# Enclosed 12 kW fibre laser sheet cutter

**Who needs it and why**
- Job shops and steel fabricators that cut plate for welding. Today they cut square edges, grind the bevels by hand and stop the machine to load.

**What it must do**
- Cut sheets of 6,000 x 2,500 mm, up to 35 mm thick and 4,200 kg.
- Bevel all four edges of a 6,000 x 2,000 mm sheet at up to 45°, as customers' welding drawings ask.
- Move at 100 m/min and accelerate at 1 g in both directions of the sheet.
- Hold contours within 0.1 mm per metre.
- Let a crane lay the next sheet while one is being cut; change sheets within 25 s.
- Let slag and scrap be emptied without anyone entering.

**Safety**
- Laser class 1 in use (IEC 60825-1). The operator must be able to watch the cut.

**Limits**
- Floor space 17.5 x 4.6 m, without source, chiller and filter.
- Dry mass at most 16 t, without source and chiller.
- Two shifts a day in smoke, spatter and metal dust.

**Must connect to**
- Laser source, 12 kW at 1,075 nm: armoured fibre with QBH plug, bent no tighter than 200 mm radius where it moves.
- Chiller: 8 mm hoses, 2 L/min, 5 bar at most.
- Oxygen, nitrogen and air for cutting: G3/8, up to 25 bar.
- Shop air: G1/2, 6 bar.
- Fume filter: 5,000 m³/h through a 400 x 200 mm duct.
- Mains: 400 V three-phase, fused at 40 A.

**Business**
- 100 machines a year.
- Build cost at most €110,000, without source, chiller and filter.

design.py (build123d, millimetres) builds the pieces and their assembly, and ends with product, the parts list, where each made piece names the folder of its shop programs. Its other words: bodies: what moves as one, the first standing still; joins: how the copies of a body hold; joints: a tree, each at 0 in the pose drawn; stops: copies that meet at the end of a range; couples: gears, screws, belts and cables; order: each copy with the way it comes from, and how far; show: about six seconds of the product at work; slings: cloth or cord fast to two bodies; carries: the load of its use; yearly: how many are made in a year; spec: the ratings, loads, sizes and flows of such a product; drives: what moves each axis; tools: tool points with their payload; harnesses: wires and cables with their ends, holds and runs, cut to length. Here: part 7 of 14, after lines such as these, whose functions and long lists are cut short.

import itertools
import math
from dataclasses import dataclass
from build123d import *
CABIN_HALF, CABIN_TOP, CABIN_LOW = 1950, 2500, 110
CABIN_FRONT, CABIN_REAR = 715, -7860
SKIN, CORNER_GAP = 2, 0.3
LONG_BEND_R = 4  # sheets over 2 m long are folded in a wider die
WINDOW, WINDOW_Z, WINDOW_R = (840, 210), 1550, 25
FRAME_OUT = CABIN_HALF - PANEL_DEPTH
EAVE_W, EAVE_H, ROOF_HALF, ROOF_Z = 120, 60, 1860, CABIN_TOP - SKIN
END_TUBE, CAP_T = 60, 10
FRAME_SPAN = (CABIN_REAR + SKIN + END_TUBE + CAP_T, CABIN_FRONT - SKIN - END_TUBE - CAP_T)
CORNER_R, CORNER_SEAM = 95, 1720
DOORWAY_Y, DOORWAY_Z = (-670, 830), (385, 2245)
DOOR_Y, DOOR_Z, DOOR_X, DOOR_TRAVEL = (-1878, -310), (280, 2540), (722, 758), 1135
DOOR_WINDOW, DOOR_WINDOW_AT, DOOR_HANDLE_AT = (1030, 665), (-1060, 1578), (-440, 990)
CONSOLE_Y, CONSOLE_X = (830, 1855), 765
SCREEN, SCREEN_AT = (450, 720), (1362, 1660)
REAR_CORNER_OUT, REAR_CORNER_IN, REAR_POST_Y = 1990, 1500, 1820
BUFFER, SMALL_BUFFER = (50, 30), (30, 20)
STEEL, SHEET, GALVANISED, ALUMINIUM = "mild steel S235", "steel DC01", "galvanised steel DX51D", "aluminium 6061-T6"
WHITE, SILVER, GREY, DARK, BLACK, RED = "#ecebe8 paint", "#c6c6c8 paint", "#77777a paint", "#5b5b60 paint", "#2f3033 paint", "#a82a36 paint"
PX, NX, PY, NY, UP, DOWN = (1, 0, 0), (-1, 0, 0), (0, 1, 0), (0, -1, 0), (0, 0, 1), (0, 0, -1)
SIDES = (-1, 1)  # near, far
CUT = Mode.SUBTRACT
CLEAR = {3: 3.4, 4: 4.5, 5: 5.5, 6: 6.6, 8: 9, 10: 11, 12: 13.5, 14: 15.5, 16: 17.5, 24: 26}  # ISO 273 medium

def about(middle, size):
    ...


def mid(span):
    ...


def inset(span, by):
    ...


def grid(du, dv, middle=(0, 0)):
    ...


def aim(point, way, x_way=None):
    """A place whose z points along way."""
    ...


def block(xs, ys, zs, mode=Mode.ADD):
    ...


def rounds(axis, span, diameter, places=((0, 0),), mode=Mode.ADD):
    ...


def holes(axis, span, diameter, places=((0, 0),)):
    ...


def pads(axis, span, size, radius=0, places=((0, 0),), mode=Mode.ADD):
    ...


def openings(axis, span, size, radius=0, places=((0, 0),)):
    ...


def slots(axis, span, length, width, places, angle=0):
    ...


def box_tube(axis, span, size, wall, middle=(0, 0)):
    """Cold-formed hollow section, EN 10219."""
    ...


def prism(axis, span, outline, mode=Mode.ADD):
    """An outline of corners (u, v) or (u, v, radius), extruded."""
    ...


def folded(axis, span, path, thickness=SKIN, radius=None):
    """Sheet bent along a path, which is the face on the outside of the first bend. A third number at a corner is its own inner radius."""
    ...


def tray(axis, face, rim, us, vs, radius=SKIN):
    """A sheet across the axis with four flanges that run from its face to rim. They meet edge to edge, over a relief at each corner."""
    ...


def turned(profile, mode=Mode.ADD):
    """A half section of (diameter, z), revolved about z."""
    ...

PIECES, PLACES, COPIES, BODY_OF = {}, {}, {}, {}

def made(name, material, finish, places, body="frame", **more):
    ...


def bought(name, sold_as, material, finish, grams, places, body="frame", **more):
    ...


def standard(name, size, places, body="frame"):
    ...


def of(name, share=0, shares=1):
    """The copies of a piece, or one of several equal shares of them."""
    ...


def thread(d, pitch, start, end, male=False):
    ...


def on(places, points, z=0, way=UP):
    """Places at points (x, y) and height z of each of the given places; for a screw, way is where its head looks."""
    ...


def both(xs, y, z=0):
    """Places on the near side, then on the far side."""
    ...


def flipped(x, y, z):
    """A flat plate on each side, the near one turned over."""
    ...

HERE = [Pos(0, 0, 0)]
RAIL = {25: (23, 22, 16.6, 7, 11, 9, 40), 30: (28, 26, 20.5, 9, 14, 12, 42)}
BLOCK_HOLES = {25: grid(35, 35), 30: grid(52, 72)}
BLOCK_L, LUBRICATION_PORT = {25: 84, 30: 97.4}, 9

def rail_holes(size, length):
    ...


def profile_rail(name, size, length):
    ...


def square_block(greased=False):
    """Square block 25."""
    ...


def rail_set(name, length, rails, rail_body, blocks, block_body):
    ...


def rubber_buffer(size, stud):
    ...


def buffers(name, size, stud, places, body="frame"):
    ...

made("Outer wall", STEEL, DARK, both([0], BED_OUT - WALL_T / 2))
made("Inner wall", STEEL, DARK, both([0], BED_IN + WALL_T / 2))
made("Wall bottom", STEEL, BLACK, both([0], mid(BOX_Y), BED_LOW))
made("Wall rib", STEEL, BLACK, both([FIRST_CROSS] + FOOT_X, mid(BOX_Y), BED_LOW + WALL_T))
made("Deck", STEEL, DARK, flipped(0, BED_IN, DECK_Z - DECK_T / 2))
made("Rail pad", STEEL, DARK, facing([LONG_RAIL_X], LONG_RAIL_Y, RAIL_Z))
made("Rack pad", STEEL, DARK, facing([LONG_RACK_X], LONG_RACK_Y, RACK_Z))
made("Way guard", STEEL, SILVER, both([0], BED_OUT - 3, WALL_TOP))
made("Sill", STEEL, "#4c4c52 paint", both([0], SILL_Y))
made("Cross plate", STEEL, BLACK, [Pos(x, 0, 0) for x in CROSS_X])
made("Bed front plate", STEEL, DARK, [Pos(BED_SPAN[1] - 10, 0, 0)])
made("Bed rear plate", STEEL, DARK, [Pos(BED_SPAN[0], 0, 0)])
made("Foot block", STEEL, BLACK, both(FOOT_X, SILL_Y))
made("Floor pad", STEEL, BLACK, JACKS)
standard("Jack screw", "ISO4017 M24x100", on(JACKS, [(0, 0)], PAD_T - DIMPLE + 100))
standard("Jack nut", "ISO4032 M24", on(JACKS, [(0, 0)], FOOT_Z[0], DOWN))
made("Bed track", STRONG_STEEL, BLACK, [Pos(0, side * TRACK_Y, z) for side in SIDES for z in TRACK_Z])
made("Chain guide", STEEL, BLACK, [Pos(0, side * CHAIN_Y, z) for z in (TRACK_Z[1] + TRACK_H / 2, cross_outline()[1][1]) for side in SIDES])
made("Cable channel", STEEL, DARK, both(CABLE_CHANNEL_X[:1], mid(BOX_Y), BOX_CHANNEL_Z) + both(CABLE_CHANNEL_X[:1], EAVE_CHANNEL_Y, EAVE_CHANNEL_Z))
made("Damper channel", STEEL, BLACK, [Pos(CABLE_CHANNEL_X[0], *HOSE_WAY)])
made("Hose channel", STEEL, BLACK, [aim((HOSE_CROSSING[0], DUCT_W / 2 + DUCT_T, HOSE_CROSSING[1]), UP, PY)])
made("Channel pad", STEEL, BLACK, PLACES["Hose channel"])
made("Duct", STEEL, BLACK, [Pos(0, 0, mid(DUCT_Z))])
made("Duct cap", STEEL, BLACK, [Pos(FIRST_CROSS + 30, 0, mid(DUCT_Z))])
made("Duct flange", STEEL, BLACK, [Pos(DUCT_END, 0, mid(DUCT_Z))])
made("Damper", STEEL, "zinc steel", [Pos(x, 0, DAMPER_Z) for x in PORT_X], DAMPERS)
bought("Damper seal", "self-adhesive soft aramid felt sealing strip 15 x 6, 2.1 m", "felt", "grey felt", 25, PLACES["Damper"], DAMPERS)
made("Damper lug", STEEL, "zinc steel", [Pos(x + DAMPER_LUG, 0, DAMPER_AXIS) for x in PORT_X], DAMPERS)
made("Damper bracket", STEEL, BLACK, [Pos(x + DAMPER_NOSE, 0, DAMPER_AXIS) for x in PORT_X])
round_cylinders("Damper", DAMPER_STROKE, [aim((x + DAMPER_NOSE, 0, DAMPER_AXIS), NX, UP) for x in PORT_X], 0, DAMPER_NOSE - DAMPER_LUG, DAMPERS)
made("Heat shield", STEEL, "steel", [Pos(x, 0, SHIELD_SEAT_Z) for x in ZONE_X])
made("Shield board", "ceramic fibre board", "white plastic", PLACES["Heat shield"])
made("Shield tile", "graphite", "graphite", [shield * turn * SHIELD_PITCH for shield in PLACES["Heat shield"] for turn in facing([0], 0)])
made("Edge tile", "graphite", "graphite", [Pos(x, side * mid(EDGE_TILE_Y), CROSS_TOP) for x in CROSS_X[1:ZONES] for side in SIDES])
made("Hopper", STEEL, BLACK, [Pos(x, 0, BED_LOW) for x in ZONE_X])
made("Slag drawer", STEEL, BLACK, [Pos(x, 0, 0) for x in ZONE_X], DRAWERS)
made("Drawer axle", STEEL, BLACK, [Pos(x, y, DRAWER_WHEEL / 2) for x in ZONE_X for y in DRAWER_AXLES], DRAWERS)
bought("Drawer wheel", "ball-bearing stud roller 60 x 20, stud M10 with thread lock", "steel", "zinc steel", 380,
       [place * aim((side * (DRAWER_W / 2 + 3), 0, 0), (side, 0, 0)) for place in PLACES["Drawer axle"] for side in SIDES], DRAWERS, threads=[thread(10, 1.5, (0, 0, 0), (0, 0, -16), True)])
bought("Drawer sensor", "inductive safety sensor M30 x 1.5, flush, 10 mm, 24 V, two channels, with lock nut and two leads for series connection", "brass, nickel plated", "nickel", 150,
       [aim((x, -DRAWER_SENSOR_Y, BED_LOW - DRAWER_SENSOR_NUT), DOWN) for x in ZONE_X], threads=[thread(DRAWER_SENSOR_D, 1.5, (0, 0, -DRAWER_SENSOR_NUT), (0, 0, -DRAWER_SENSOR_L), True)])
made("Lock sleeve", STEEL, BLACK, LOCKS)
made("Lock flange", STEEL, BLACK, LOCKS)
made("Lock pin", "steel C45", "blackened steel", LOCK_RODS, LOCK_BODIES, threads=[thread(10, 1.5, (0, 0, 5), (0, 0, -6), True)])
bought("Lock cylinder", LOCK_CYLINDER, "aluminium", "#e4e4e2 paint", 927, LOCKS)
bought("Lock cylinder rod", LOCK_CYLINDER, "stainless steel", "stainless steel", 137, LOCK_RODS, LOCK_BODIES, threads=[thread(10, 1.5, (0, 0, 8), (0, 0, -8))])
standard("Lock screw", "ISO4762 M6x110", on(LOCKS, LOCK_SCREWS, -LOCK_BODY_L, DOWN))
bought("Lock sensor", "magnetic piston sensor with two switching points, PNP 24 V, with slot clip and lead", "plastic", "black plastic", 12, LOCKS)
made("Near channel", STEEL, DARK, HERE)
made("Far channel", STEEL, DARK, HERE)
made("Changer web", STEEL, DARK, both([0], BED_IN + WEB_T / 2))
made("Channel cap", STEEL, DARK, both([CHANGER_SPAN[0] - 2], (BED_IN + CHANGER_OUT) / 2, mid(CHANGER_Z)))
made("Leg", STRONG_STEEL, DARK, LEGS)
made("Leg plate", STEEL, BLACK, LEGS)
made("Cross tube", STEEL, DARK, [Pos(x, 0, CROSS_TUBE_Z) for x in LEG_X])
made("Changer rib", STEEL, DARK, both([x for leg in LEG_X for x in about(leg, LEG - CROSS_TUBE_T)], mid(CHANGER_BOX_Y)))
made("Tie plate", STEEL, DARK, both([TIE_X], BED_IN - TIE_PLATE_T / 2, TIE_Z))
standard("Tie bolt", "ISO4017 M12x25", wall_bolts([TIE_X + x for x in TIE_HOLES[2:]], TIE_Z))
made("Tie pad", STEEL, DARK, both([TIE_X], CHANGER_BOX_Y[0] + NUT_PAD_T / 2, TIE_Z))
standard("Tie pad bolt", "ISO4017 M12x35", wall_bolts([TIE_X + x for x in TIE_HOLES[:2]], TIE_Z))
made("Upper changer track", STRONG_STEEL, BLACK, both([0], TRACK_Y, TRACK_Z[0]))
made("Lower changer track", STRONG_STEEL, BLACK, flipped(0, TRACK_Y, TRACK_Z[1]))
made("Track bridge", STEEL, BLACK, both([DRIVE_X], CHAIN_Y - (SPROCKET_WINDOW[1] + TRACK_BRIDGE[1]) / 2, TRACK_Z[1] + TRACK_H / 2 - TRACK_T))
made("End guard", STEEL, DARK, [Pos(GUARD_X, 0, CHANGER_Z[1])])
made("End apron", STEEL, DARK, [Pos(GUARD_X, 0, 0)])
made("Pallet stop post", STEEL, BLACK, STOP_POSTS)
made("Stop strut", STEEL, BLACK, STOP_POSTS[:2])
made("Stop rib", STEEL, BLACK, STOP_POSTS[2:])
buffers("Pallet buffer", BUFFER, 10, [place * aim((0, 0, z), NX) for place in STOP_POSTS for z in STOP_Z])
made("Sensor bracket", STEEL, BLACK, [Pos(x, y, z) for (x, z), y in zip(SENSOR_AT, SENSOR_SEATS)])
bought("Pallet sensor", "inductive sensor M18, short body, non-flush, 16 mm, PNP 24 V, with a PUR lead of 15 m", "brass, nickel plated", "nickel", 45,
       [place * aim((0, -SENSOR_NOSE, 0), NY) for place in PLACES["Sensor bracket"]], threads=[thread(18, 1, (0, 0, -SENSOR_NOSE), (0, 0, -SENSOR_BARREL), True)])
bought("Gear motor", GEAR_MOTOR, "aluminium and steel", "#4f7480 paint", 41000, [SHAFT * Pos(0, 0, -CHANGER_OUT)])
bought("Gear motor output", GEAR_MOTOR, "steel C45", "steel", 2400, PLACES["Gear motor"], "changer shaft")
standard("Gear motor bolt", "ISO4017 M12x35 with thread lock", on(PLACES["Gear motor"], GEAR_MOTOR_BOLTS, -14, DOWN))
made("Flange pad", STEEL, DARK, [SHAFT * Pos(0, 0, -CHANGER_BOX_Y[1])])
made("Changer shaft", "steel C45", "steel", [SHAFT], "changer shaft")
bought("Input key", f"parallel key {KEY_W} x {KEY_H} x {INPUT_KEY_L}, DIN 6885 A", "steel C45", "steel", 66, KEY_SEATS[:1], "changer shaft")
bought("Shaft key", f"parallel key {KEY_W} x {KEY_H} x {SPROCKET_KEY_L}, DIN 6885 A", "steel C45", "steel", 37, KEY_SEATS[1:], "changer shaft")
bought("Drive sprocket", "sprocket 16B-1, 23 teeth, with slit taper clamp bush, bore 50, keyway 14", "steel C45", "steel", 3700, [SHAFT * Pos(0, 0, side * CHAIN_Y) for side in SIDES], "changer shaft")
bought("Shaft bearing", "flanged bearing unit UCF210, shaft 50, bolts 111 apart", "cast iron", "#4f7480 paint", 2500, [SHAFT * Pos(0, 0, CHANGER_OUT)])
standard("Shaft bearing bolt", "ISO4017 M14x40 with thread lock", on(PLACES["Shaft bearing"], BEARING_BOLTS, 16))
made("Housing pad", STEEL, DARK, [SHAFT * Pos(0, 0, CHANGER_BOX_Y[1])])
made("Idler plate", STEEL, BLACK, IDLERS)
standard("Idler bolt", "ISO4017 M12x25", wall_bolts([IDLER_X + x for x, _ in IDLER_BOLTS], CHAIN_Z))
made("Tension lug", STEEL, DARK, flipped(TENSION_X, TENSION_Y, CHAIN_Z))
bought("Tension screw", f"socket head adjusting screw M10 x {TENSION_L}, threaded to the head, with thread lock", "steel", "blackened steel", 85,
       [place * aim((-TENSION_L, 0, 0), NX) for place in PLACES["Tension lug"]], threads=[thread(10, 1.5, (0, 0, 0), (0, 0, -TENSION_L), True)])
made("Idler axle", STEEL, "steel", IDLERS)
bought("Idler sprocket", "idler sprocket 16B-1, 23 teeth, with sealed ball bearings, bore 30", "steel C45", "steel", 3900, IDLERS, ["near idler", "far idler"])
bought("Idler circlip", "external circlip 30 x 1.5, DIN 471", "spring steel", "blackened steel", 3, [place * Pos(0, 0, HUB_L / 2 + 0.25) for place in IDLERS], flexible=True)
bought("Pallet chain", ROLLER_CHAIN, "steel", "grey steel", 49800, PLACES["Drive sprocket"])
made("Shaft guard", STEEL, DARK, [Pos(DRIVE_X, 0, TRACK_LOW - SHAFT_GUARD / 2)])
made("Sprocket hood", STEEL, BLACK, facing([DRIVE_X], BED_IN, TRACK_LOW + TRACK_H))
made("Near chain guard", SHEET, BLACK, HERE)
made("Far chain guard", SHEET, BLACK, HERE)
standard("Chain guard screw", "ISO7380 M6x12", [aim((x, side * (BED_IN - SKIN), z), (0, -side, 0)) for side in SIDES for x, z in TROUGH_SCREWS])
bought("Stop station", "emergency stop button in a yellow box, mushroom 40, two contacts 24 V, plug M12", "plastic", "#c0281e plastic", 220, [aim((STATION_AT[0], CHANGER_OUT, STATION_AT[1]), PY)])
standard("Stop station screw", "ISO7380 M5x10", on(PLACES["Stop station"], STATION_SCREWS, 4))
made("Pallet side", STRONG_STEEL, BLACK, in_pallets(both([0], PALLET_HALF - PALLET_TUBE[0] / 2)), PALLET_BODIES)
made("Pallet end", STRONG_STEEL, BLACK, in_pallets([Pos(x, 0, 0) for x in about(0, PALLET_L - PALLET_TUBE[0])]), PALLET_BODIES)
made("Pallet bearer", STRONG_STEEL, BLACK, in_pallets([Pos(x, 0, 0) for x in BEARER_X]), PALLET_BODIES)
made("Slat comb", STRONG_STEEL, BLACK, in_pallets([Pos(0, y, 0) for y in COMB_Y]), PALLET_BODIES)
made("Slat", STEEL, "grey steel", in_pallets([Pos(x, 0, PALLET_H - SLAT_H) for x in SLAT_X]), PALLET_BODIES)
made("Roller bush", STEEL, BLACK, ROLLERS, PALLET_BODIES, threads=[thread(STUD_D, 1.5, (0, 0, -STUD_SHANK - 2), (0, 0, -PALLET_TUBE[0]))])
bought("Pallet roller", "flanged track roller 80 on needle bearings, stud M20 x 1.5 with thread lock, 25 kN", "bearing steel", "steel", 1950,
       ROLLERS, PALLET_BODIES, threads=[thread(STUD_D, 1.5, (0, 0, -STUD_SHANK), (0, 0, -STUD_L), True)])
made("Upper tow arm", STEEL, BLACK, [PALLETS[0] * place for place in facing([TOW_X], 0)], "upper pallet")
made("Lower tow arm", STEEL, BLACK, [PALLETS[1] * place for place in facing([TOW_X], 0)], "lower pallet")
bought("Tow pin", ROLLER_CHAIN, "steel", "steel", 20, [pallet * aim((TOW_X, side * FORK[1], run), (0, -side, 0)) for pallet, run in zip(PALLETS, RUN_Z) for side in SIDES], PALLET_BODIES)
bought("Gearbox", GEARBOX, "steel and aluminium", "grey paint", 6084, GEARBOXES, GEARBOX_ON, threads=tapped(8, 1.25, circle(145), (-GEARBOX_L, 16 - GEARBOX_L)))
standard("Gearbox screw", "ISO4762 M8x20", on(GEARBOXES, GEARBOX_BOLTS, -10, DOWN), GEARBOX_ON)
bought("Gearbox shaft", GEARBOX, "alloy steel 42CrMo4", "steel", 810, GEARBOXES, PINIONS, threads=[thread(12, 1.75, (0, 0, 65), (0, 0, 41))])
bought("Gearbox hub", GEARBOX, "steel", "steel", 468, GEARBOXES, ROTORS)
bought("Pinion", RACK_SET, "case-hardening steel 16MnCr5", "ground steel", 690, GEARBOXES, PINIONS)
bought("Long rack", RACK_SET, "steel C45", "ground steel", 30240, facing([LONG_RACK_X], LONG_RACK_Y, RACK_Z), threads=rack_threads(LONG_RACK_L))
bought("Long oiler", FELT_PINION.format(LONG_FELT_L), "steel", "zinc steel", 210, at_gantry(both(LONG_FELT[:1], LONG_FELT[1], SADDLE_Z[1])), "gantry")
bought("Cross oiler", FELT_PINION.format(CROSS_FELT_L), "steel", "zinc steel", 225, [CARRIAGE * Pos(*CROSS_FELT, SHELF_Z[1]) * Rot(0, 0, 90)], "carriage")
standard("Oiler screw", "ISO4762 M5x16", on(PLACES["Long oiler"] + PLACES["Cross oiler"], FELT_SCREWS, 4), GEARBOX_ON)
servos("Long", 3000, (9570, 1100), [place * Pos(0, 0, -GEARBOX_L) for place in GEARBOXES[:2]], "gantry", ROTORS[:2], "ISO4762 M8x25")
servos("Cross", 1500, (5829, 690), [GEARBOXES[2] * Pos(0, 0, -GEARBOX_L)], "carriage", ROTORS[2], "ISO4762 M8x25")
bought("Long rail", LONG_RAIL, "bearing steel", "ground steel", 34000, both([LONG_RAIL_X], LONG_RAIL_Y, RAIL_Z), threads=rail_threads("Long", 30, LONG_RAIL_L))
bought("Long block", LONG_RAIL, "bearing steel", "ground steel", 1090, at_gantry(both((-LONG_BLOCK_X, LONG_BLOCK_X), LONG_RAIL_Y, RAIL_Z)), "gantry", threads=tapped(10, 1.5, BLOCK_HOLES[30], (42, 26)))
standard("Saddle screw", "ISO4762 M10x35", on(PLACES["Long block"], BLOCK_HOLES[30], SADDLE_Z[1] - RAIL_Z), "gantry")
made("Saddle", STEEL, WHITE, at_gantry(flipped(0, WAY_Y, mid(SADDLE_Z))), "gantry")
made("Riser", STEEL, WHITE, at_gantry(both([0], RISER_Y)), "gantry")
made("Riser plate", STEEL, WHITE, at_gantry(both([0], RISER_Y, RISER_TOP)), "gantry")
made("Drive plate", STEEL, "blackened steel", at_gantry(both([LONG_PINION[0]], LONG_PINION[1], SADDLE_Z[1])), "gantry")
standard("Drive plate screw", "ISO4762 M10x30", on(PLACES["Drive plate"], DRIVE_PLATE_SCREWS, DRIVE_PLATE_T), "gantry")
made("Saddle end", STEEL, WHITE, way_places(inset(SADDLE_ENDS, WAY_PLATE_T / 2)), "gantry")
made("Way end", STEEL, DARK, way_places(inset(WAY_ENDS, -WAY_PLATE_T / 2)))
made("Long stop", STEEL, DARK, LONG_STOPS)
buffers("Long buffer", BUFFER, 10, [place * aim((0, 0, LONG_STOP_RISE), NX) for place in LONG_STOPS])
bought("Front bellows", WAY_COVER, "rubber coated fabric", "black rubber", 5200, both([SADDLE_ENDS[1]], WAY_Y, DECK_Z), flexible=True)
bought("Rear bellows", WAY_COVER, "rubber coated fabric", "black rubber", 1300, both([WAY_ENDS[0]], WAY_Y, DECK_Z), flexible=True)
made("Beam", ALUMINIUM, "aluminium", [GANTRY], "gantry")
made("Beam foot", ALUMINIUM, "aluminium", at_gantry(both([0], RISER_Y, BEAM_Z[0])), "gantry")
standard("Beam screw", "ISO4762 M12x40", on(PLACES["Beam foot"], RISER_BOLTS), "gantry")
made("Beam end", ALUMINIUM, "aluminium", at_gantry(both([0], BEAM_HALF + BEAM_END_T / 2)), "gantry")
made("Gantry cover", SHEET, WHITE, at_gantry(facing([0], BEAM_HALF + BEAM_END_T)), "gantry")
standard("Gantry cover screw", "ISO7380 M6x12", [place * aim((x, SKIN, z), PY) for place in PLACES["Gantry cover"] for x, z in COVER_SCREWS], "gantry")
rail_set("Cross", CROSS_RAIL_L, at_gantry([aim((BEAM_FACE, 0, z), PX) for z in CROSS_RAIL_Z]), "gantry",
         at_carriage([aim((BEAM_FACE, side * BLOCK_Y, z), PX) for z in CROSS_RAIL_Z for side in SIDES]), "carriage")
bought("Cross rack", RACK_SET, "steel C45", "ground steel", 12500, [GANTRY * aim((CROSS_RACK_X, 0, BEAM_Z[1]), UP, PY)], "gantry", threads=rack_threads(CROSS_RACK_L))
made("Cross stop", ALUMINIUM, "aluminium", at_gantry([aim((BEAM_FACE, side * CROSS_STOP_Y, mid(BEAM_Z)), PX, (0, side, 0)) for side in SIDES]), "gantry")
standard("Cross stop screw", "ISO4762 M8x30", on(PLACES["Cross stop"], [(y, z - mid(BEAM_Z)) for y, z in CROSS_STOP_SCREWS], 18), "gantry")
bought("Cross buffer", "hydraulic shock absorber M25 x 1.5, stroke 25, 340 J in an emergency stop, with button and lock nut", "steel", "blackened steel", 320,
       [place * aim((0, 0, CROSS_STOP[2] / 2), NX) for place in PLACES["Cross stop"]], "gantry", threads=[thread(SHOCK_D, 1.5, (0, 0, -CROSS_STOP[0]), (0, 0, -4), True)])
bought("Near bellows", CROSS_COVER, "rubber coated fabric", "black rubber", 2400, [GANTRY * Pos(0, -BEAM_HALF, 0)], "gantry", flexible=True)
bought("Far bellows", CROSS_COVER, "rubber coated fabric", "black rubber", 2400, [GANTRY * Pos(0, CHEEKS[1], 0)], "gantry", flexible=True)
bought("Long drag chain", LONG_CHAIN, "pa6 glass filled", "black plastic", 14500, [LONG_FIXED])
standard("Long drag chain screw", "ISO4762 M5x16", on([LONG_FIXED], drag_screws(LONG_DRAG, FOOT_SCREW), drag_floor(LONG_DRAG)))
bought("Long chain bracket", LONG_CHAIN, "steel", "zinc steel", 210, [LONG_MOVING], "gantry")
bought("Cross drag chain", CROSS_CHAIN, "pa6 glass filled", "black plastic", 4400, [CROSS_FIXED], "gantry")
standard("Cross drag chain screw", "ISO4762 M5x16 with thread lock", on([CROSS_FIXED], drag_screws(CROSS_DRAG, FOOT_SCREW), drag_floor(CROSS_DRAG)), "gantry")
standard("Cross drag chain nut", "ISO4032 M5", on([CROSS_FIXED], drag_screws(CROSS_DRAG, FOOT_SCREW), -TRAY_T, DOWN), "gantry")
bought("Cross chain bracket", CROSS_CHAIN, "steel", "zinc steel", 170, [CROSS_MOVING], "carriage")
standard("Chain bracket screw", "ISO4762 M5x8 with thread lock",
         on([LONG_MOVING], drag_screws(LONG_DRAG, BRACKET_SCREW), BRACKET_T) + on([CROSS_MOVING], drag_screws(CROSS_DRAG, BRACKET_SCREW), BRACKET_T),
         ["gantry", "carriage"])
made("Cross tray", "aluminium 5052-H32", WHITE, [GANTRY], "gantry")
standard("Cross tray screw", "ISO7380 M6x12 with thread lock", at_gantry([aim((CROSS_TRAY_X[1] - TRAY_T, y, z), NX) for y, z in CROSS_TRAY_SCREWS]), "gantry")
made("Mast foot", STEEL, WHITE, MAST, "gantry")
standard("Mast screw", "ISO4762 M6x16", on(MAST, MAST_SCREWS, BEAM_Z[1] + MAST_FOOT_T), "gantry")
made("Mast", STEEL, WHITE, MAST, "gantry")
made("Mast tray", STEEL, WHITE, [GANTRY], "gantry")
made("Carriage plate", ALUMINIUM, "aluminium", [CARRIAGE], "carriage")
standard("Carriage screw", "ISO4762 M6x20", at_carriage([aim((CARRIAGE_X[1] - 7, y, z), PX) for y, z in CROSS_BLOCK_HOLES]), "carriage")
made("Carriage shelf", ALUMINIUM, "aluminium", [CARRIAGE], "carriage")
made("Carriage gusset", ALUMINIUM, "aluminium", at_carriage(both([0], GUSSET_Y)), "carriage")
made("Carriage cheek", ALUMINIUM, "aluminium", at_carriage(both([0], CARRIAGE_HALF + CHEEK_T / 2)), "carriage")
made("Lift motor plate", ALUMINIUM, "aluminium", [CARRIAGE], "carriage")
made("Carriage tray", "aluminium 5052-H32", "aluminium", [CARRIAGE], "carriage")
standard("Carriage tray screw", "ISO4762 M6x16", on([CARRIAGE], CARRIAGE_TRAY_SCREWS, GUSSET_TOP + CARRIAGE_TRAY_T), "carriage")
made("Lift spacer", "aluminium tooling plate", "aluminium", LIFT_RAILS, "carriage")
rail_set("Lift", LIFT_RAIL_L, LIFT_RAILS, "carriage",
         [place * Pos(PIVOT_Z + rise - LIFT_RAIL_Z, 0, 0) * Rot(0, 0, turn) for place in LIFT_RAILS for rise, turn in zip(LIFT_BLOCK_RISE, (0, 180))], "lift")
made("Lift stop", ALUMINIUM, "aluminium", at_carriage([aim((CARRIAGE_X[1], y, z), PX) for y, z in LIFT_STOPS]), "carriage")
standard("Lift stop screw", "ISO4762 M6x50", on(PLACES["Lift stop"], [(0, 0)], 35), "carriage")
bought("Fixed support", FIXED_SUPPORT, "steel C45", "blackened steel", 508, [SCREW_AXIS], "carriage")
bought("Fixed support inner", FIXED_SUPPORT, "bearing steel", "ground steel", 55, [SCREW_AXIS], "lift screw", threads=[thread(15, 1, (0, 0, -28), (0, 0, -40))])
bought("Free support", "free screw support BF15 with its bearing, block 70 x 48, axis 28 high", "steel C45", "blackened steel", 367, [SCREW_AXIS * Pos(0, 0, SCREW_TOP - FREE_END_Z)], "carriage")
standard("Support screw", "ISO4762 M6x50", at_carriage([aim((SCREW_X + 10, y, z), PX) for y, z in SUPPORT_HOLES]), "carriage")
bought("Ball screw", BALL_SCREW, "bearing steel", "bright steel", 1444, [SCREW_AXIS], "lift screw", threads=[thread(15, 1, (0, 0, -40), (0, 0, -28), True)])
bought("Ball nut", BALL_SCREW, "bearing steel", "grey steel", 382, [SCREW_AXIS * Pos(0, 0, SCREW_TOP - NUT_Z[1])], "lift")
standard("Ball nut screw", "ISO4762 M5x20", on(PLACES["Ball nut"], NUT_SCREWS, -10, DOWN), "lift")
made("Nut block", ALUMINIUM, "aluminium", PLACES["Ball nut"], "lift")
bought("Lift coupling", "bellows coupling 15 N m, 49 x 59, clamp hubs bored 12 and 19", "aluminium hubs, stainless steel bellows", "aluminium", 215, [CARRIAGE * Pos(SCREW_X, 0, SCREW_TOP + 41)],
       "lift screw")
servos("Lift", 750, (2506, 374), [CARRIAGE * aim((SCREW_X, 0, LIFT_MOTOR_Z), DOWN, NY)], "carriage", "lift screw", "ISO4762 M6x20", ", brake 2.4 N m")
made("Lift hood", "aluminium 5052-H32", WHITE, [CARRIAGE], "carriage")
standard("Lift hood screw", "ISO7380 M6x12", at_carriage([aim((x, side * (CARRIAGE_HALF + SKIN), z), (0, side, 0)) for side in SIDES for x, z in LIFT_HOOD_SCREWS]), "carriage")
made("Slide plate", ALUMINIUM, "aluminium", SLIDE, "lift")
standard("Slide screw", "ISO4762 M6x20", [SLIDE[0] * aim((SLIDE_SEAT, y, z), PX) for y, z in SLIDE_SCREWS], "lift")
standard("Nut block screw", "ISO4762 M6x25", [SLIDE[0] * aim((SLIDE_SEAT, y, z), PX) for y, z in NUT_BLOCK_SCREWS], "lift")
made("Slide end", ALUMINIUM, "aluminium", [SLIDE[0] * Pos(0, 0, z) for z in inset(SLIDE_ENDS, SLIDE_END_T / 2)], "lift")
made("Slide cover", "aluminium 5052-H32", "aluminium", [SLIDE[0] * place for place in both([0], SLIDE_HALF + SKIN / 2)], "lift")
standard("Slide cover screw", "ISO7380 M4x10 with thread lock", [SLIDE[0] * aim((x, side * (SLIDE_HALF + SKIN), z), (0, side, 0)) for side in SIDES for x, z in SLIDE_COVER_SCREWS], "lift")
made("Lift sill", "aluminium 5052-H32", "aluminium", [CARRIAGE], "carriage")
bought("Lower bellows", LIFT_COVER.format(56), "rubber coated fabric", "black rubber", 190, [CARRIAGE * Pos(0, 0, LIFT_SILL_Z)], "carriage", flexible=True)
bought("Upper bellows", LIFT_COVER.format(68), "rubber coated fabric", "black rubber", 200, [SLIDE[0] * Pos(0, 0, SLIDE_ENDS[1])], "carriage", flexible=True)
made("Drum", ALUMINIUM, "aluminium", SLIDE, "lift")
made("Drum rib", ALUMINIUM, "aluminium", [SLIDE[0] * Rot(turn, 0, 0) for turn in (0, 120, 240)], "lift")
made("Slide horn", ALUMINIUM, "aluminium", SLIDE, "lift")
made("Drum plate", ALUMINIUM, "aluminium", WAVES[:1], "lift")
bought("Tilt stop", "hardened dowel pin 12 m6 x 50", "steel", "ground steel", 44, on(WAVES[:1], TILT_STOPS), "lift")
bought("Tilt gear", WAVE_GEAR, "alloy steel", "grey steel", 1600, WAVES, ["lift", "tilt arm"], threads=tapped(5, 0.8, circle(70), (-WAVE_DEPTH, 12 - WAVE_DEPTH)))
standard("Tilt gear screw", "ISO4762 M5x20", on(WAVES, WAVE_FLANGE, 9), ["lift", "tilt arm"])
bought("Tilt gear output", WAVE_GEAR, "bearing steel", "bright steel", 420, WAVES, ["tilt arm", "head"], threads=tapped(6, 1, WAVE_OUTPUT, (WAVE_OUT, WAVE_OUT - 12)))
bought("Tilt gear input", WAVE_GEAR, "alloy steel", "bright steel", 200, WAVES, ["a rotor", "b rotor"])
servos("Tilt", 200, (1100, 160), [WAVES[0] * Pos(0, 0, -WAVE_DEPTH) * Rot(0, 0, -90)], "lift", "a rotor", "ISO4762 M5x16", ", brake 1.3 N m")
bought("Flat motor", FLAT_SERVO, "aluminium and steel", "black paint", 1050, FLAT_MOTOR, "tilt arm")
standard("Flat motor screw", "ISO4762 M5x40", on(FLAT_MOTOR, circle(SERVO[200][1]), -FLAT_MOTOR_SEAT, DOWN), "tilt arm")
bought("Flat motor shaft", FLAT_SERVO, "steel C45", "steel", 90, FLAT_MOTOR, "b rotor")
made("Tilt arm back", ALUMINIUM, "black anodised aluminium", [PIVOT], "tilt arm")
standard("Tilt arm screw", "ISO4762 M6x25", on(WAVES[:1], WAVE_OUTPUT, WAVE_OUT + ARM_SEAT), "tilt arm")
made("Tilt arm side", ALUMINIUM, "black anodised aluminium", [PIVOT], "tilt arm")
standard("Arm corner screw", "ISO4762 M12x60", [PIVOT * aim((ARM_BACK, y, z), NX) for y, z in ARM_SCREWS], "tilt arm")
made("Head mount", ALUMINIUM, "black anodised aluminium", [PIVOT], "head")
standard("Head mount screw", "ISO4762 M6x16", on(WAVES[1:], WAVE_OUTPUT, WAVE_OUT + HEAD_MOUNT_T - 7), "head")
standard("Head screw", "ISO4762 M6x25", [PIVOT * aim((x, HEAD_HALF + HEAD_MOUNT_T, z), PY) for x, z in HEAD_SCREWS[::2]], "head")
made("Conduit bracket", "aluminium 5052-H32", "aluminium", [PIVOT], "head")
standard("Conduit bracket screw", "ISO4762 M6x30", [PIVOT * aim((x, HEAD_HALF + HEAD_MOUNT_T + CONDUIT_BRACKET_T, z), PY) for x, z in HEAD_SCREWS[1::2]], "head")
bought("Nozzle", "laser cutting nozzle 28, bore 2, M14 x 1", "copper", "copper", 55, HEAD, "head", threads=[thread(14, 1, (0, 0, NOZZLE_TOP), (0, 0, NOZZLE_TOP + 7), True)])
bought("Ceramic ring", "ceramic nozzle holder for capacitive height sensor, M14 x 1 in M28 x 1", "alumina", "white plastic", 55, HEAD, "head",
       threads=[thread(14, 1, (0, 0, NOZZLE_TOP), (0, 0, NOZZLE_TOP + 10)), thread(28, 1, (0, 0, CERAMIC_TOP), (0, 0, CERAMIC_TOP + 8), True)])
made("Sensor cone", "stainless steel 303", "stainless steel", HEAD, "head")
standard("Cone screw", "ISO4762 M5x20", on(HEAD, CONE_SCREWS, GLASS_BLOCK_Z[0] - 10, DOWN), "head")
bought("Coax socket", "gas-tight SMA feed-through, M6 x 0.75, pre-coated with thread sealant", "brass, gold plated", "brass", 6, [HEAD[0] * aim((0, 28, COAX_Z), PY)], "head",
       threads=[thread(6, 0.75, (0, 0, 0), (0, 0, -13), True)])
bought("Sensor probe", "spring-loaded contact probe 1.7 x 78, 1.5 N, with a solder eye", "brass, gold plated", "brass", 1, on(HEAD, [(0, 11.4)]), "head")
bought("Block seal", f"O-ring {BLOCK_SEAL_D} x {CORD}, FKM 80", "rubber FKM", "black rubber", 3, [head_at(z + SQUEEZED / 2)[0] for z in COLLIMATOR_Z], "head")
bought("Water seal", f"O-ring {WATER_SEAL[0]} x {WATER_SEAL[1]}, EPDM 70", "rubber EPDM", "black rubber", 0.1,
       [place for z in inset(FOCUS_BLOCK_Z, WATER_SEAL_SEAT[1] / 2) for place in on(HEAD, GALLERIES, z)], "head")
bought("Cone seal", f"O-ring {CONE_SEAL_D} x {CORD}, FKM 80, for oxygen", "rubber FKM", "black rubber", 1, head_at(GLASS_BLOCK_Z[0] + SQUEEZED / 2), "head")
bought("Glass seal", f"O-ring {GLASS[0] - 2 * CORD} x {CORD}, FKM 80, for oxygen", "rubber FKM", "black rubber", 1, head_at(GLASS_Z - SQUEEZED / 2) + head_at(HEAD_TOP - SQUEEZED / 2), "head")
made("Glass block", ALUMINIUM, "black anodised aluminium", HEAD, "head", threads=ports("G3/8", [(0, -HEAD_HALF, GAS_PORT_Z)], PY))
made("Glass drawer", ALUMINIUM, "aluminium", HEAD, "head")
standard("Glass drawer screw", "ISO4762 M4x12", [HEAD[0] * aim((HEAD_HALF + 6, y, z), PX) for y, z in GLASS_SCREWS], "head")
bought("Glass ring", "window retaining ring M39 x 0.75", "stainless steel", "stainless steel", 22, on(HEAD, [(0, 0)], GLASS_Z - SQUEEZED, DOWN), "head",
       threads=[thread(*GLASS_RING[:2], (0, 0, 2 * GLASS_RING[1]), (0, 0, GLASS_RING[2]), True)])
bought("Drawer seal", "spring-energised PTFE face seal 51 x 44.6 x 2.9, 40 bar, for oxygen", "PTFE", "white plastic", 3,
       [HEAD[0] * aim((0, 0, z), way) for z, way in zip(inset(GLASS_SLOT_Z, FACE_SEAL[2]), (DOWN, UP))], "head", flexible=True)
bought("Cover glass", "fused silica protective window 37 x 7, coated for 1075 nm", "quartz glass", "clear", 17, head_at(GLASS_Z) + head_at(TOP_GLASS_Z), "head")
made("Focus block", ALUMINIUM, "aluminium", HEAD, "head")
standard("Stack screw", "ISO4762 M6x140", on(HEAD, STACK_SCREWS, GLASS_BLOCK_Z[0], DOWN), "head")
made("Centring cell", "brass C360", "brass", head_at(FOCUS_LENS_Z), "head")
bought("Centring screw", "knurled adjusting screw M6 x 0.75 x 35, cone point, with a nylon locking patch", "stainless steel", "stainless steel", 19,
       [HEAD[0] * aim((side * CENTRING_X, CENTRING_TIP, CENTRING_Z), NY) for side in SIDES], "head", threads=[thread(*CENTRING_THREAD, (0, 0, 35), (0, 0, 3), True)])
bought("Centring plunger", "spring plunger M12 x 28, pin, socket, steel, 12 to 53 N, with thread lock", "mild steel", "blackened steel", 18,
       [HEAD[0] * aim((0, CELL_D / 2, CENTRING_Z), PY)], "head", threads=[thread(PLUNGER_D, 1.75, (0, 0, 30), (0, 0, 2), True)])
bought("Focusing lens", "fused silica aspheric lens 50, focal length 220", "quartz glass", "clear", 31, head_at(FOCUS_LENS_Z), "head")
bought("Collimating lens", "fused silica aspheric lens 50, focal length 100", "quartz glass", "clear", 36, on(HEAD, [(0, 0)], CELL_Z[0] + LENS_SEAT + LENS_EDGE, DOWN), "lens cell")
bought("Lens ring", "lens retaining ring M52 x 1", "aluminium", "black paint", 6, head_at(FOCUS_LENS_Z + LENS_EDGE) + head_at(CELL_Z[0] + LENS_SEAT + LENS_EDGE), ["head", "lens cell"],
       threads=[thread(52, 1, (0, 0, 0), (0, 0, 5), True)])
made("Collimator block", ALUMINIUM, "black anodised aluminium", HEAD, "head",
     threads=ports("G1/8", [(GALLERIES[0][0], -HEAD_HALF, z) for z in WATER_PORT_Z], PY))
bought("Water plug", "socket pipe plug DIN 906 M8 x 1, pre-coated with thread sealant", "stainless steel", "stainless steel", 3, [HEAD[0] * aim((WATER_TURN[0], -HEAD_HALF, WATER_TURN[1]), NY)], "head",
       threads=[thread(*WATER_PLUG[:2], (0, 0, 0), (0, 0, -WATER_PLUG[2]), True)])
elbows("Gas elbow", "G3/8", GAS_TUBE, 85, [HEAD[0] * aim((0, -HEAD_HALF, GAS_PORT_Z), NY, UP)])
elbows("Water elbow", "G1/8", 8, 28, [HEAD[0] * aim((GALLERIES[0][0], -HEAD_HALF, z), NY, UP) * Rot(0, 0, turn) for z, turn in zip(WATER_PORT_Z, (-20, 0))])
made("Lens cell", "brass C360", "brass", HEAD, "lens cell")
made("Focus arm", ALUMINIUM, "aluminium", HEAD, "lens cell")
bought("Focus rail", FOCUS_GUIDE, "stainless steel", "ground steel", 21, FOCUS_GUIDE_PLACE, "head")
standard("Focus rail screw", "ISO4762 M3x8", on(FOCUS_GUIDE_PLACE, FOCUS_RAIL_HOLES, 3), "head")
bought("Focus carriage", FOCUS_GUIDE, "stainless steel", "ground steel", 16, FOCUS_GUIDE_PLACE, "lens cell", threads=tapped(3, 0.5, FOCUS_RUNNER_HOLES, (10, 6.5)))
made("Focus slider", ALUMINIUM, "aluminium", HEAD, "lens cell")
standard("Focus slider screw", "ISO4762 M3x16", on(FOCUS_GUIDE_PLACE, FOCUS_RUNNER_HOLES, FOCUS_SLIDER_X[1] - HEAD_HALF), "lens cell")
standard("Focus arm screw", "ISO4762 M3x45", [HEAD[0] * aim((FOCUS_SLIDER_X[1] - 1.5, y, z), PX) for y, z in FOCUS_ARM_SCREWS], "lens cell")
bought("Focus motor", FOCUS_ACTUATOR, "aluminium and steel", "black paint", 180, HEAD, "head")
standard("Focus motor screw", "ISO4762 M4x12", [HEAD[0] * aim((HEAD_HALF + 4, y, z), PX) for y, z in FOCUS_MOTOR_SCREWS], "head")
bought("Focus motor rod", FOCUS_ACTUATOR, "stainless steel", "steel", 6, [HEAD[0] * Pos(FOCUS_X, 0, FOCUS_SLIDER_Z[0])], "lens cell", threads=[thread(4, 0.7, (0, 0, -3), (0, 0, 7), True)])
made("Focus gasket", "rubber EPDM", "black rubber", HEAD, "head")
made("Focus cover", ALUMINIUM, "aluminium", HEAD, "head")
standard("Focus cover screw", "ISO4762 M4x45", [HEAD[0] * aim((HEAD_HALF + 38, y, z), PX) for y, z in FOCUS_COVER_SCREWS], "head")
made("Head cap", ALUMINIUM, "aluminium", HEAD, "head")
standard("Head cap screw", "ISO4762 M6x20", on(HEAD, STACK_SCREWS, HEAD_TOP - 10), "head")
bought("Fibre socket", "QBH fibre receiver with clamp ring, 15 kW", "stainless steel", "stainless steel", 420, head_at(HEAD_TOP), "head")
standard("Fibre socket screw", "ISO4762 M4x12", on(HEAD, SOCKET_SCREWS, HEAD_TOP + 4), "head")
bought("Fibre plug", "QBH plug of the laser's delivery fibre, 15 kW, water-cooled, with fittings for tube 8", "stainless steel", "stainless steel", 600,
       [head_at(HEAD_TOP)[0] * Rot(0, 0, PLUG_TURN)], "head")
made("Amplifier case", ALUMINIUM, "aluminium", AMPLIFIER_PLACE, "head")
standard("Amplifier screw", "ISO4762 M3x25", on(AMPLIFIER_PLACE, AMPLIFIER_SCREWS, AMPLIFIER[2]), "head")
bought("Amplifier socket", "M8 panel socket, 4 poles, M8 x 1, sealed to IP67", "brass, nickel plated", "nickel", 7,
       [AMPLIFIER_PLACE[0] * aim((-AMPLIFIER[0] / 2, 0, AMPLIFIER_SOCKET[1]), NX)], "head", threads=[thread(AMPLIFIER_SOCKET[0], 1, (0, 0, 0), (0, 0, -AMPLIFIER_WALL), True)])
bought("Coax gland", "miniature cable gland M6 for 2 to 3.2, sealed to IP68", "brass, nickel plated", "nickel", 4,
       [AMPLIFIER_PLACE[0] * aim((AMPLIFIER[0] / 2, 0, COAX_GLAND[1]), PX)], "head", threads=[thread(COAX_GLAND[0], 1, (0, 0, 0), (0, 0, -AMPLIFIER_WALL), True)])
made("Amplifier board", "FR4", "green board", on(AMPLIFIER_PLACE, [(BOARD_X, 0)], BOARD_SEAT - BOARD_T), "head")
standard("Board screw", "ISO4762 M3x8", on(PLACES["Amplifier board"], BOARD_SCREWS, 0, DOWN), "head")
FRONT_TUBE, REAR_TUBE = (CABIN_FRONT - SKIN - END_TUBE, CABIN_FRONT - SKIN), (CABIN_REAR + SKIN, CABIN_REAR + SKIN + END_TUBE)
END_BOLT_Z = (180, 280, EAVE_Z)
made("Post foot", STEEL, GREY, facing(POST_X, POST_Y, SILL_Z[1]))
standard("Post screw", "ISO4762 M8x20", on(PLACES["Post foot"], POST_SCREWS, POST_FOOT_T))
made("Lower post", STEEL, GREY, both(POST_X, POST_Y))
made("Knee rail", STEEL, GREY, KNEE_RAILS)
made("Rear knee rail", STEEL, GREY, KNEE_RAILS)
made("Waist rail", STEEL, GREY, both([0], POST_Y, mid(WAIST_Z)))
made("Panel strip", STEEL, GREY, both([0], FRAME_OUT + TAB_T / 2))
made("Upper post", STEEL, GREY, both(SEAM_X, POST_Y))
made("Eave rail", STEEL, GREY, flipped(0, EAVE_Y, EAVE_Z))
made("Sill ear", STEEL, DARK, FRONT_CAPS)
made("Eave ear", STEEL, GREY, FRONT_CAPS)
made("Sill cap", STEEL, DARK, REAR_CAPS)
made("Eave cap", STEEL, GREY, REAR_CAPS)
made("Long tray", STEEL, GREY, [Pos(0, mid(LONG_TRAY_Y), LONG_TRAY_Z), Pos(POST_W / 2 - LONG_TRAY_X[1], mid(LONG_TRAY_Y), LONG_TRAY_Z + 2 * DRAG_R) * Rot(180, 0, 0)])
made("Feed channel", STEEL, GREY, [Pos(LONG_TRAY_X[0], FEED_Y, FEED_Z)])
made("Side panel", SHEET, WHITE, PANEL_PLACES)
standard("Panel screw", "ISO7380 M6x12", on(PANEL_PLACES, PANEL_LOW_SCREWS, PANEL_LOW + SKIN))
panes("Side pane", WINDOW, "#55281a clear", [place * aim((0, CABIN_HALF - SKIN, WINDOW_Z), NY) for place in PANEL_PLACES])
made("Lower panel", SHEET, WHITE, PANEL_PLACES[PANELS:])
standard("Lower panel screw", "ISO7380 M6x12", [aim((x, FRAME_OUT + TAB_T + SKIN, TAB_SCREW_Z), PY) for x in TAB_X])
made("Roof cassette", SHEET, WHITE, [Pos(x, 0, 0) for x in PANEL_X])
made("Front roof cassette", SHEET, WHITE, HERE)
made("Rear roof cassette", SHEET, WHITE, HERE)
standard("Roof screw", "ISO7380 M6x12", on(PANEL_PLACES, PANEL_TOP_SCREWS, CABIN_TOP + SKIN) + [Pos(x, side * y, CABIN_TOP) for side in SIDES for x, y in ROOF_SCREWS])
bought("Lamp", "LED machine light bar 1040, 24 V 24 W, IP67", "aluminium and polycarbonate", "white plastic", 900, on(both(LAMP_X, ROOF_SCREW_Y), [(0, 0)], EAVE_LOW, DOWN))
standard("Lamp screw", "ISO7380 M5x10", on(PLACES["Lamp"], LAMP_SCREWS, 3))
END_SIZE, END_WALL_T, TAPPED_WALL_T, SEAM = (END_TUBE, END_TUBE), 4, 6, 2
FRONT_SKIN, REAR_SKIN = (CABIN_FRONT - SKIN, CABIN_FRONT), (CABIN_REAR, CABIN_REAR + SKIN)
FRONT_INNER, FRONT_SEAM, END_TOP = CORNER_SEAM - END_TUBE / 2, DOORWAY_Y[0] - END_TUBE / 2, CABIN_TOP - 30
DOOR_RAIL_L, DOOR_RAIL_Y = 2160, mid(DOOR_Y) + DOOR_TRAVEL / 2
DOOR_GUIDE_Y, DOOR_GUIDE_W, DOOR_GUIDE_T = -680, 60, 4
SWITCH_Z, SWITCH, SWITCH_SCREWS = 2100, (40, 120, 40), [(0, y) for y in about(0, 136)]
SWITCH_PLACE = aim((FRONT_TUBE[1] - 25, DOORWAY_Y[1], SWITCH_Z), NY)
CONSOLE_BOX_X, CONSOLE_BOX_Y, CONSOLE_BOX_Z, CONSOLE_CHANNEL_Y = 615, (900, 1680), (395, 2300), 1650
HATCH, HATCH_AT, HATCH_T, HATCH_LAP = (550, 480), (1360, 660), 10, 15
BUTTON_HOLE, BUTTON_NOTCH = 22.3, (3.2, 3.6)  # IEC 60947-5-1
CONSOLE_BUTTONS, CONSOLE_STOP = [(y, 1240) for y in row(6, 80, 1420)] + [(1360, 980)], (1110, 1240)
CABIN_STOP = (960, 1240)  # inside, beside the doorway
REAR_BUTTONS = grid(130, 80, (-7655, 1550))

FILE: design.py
def button_holes(axis, span, places):
    holes(axis, span, BUTTON_HOLE, places)
    openings(axis, span, BUTTON_NOTCH, 0, [(u, z + BUTTON_HOLE / 2) for u, z in places])


def make_front_post():
    with BuildPart() as post:
        box_tube("Z", (CABIN_LOW + 5, ROOF_Z), END_SIZE, TAPPED_WALL_T)
        holes("X", (-END_TUBE, 0), 8, [(0, z) for z in END_BOLT_Z])
    return post.part
made("Front post", STEEL, DARK, both([mid(FRONT_TUBE)], CORNER_SEAM))
standard("Front wall screw", "ISO4762 M8x20", [aim((FRAME_SPAN[1], side * CORNER_SEAM, z), NX) for side in SIDES for z in END_BOLT_Z])


def make_threshold():
    with BuildPart() as beam:
        box_tube("Y", (-FRONT_INNER, FRONT_INNER), END_SIZE, END_WALL_T)
    return beam.part
made("Threshold", STEEL, DARK, [Pos(mid(FRONT_TUBE), 0, DOORWAY_Z[0] - END_TUBE / 2)])


def make_door_beam():
    with BuildPart() as beam:
        box_tube("Y", (-FRONT_INNER, FRONT_INNER), END_SIZE, TAPPED_WALL_T)
        holes("Z", (0, END_TUBE), 6, [(0, DOOR_RAIL_Y + y) for y, _ in rail_holes(25, DOOR_RAIL_L)])
    return beam.part
made("Door beam", STEEL, DARK, [Pos(mid(FRONT_TUBE), 0, END_TOP - END_TUBE / 2)])


def make_door_post():
    with BuildPart() as post:
        box_tube("Z", (DOORWAY_Z[0], END_TOP - END_TUBE), END_SIZE, END_WALL_T)
        holes("Y", (-END_TUBE, 0), 4, [(SWITCH_PLACE.position.X - mid(FRONT_TUBE), SWITCH_Z + z) for _, z in SWITCH_SCREWS])
    return post.part
made("Door post", STEEL, DARK, [Pos(mid(FRONT_TUBE), y, 0) for y in inset(DOORWAY_Y, -END_TUBE / 2)])


def make_door_lintel():
    with BuildPart() as beam:
        box_tube("Y", DOORWAY_Y, END_SIZE, END_WALL_T)
    return beam.part
made("Door lintel", STEEL, DARK, [Pos(mid(FRONT_TUBE), 0, DOORWAY_Z[1] + END_TUBE / 2)])


def make_front_corner():
    with BuildPart() as housing:
        folded("Z", about(0, CABIN_TOP - CABIN_LOW), [(0, FRAME_OUT + 3 * SKIN), (0, CABIN_HALF), (CABIN_FRONT, CABIN_HALF, CORNER_R - SKIN), (CABIN_FRONT, CORNER_SEAM)])
    return housing.part
made("Front corner", SHEET, SILVER, flipped(0, 0, (CABIN_LOW + CABIN_TOP) / 2))


def make_front_corner_cap():
    back, front = FRONT_TUBE
    with BuildPart() as cap:
        prism("Z", about(0, SKIN), [(SKIN, ROOF_HALF + SEAM), (SKIN, CABIN_HALF - SKIN, SKIN), (front, CABIN_HALF - SKIN, CORNER_R - SKIN), (front, FRONT_INNER), (back, FRONT_INNER),
                                    (back, ROOF_HALF + SEAM)])
    return cap.part
made("Front corner cap", SHEET, SILVER, flipped(0, 0, CABIN_TOP - SKIN / 2))


def make_front_panel():
    with BuildPart() as panel:
        block(FRONT_SKIN, (SEAM - CORNER_SEAM, FRONT_SEAM), (DOORWAY_Z[0] - END_TUBE / 4, CABIN_TOP))
    return panel.part
made("Front panel", SHEET, WHITE, HERE)


def make_header():
    with BuildPart() as panel:
        block(FRONT_SKIN, (FRONT_SEAM + SEAM, DOORWAY_Y[1] - SEAM), (DOORWAY_Z[1], CABIN_TOP))
    return panel.part
made("Header", SHEET, WHITE, HERE)


def plinth(span):
    with BuildPart() as panel:
        folded("Y", span, [(CABIN_FRONT - 40, CABIN_LOW), (CABIN_FRONT, CABIN_LOW), (CABIN_FRONT, DOORWAY_Z[0] - END_TUBE / 4 - SEAM)])
    return panel.part


def make_plinth():
    return plinth((FRONT_SEAM + SEAM, CORNER_SEAM - SEAM))
made("Plinth", SHEET, WHITE, HERE)


def make_near_plinth():
    return plinth((SEAM - CORNER_SEAM, FRONT_SEAM))
made("Near plinth", SHEET, WHITE, HERE)


def make_console_back():
    with BuildPart() as panel:
        block(FRONT_SKIN, (CONSOLE_Y[0], CORNER_SEAM - SEAM), (DOORWAY_Z[0] - END_TUBE / 4, CABIN_TOP))
        block(FRONT_SKIN, inset(CONSOLE_BOX_Y, 10), inset(CONSOLE_BOX_Z, 10), CUT)
    return panel.part
made("Console back", SHEET, WHITE, HERE)


def make_console():
    face = (CONSOLE_X - SKIN, CONSOLE_X)
    with BuildPart() as fascia:
        tray("X", CONSOLE_X, CABIN_FRONT, CONSOLE_Y, (CABIN_LOW, CABIN_TOP), LONG_BEND_R)
        openings("X", face, [side - 39 for side in SCREEN], 3, [SCREEN_AT])
        holes("X", face, 4, grid(SCREEN[0] - 18, SCREEN[1] - 18, SCREEN_AT))
        openings("X", face, [side - 2 * HATCH_LAP for side in HATCH], 8, [HATCH_AT])
        button_holes("X", face, CONSOLE_BUTTONS + [CONSOLE_STOP])
    return fascia.part
made("Console", SHEET, WHITE, HERE)


def make_screen():
    with BuildPart() as screen:
        pads("Z", (0, 6), SCREEN, 8)
        openings("Z", (5, 6), [side - 44 for side in SCREEN])
        pads("Z", (-45, 0), [side - 40 for side in SCREEN], 4)
        holes("Z", (0, 6), 5.2, grid(SCREEN[0] - 18, SCREEN[1] - 18))
    return screen.part
bought("Screen", "panel-mount touch monitor, 32 inch, 24 V 45 W", "aluminium and glass", "#3c3f44 paint", 8500, [aim((CONSOLE_X, *SCREEN_AT), PX)])
standard("Screen screw", "ISO7380 M4x12", on(PLACES["Screen"], grid(SCREEN[0] - 18, SCREEN[1] - 18), 6))

REAR_BUTTON_PLACES = [aim((x, -REAR_CORNER_OUT, z), NY) for x, z in REAR_BUTTONS]
BUTTON_THREAD = [thread(22, 1, (0, 0, -SKIN), (0, 0, -14), True)]


def make_push_button():
    with BuildPart() as button:
        turned([(0, -14), (22, -14), (22, 0), (29.5, 0), (28, 11), (23, 11), (23, 9.5), (0, 9.5)])
    return button.part
bought("Push button", "flush push button head 22", "chromed brass and plastic", "grey plastic", 25,
       [aim((CONSOLE_X, y, z), PX) for y, z in CONSOLE_BUTTONS] + [REAR_BUTTON_PLACES[k] for k in (0, 2, 3)], threads=BUTTON_THREAD)


def make_stop_button():
    with BuildPart() as button:
        turned([(0, -14), (22, -14), (22, 0), (60, 0), (60, 1), (29.5, 1), (29.5, 18), (40, 20), (40, 29), (30, 34), (0, 35)])
    return button.part
bought("Stop button", "emergency stop head 22, mushroom 40, turn to release, on a yellow disc", "plastic", "#c0281e plastic", 45,
       [aim((CONSOLE_X, *CONSOLE_STOP), PX), aim((CONSOLE_BOX_X, *CABIN_STOP), NX), REAR_BUTTON_PLACES[1]], threads=BUTTON_THREAD)


def make_contact_block():
    with BuildPart() as contacts:
        rounds("Z", (-16, -SKIN), 30)
        pads("Z", (-43, -16), (30, 40), 2)
        holes("Z", (-15, -SKIN), 22)
    return contacts.part
bought("Contact block", "collar with two contact blocks for a 22 head, 24 V 2 A", "plastic", "black plastic", 35, PLACES["Push button"] + PLACES["Stop button"],
       threads=[thread(22, 1, (0, 0, -SKIN), (0, 0, -15))])
CONSOLE_CONTACTS, REAR_CONTACTS = of("Contact block")[:-6] + of("Contact block")[-3:-1], of("Contact block")[-6:-3] + of("Contact block")[-1:]  # the stop buttons' come last


# ---- Sliding door, open

DOOR_RAIL = aim((mid(FRONT_TUBE), DOOR_RAIL_Y, END_TOP), UP, PY)
HOOD_T, HOOD_X = 6, 655
HANGER_SPAN = DOOR_RAIL_L - BLOCK_L[25] - DOOR_TRAVEL
DOOR_BLOCKS = [aim((mid(FRONT_TUBE), y, END_TOP), UP, PY) for y in about(mid(DOOR_Y), HANGER_SPAN)]
KEY_PLACE = aim((DOOR_X[0] + 8, DOOR_Y[1] - SKIN, SWITCH_Z), NY)


def make_door_rail():
    return profile_rail("Door", 25, DOOR_RAIL_L)


def make_door_block():
    return square_block()
rail_set("Door", DOOR_RAIL_L, [DOOR_RAIL], "frame", DOOR_BLOCKS, "door")


def make_door_stop():
    with BuildPart() as stop:
        block((0, 16), about(0, 40), (0, 30))
        holes("X", (0, 16), 8, [(0, 16)])
    return stop.part
made("Door stop", STEEL, DARK, [DOOR_RAIL * Rot(0, 0, turn) * Pos(DOOR_RAIL_L / 2 + SMALL_BUFFER[1], 0, 0) for turn in (180, 0)])


def make_door_buffer():
    return rubber_buffer(SMALL_BUFFER, 8)
buffers("Door buffer", SMALL_BUFFER, 8, [place * aim((0, 0, 16), NX) for place in PLACES["Door stop"]])


def make_door_guide():
    blade = mid(DOOR_X) + DOOR_GUIDE_T / 2
    with BuildPart() as guide:
        folded("Y", about(0, DOOR_GUIDE_W), [(CABIN_FRONT, -12), (blade, -12), (blade, 16)], DOOR_GUIDE_T)
    return guide.part
made("Door guide", STEEL, WHITE, [Pos(0, DOOR_GUIDE_Y, DOOR_Z[0])])


def make_door():
    face = (DOOR_X[1] - SKIN, DOOR_X[1])
    with BuildPart() as door:
        tray("X", DOOR_X[1], DOOR_X[0], DOOR_Y, DOOR_Z, LONG_BEND_R)
        openings("X", face, DOOR_WINDOW, WINDOW_R, [DOOR_WINDOW_AT])
        holes("X", face, CLEAR[8], [DOOR_HANDLE_AT])
        holes("Y", (DOOR_Y[1] - SKIN, DOOR_Y[1]), CLEAR[4], [(KEY_PLACE.position.X, SWITCH_Z + z) for _, z in SWITCH_SCREWS])
        slots("Z", (DOOR_Z[0], DOOR_Z[0] + SKIN), DOOR_TRAVEL + DOOR_GUIDE_W + 20, DOOR_GUIDE_T + 1, [(mid(DOOR_X), DOOR_GUIDE_Y - DOOR_TRAVEL / 2)], 90)
    return door.part
made("Door", SHEET, WHITE, HERE, "door")


def make_door_stiffener():
    back, face = DOOR_X[0] + SKIN, DOOR_X[1] - SKIN
    with BuildPart() as stiffener:
        folded("Y", inset(DOOR_Y, 6), [(back, -30), (face, -30), (face, 30), (back, 30)])
    return stiffener.part
made("Door stiffener", SHEET, WHITE, [Pos(0, 0, z) for z in (650, 1130, 2250)], "door")


def make_door_hood():
    span = (DOOR_Z[1], DOOR_Z[1] + HOOD_T)
    with BuildPart() as hood:
        block((HOOD_X, DOOR_X[1]), DOOR_Y, span)
        holes("Z", span, CLEAR[6], [(mid(FRONT_TUBE) + dx, y + dy) for y in about(mid(DOOR_Y), HANGER_SPAN) for dx, dy in BLOCK_HOLES[25]])
    return hood.part
made("Door hood", STEEL, WHITE, HERE, "door")


def make_door_hanger():
    span = (RAIL[25][6], DOOR_Z[1] - END_TOP)
    with BuildPart() as hanger:
        pads("Z", span, (60, 50))
        holes("Z", span, CLEAR[6], BLOCK_HOLES[25])
    return hanger.part
made("Door hanger", STEEL, WHITE, DOOR_BLOCKS, "door")
standard("Door screw", "ISO7380 M6x40", on(DOOR_BLOCKS, BLOCK_HOLES[25], DOOR_Z[1] + HOOD_T - END_TOP), "door")


def make_door_trim():
    """Wraps the door's trailing edge and closes the end of its hood."""
    end, face, top = DOOR_Y[0] - SKIN, DOOR_X[1] + SKIN, DOOR_Z[1] + HOOD_T
    with BuildPart() as trim:
        folded("Z", (DOOR_Z[0], DOOR_Z[1]), [(CABIN_FRONT + 3, end), (face, end, 2 * SKIN), (face, end + 55)])
        block((HOOD_X, face - 3 * SKIN), (end, DOOR_Y[0]), (CABIN_TOP + 6, top))
    return trim.part
made("Door trim", SHEET, RED, HERE, "door")
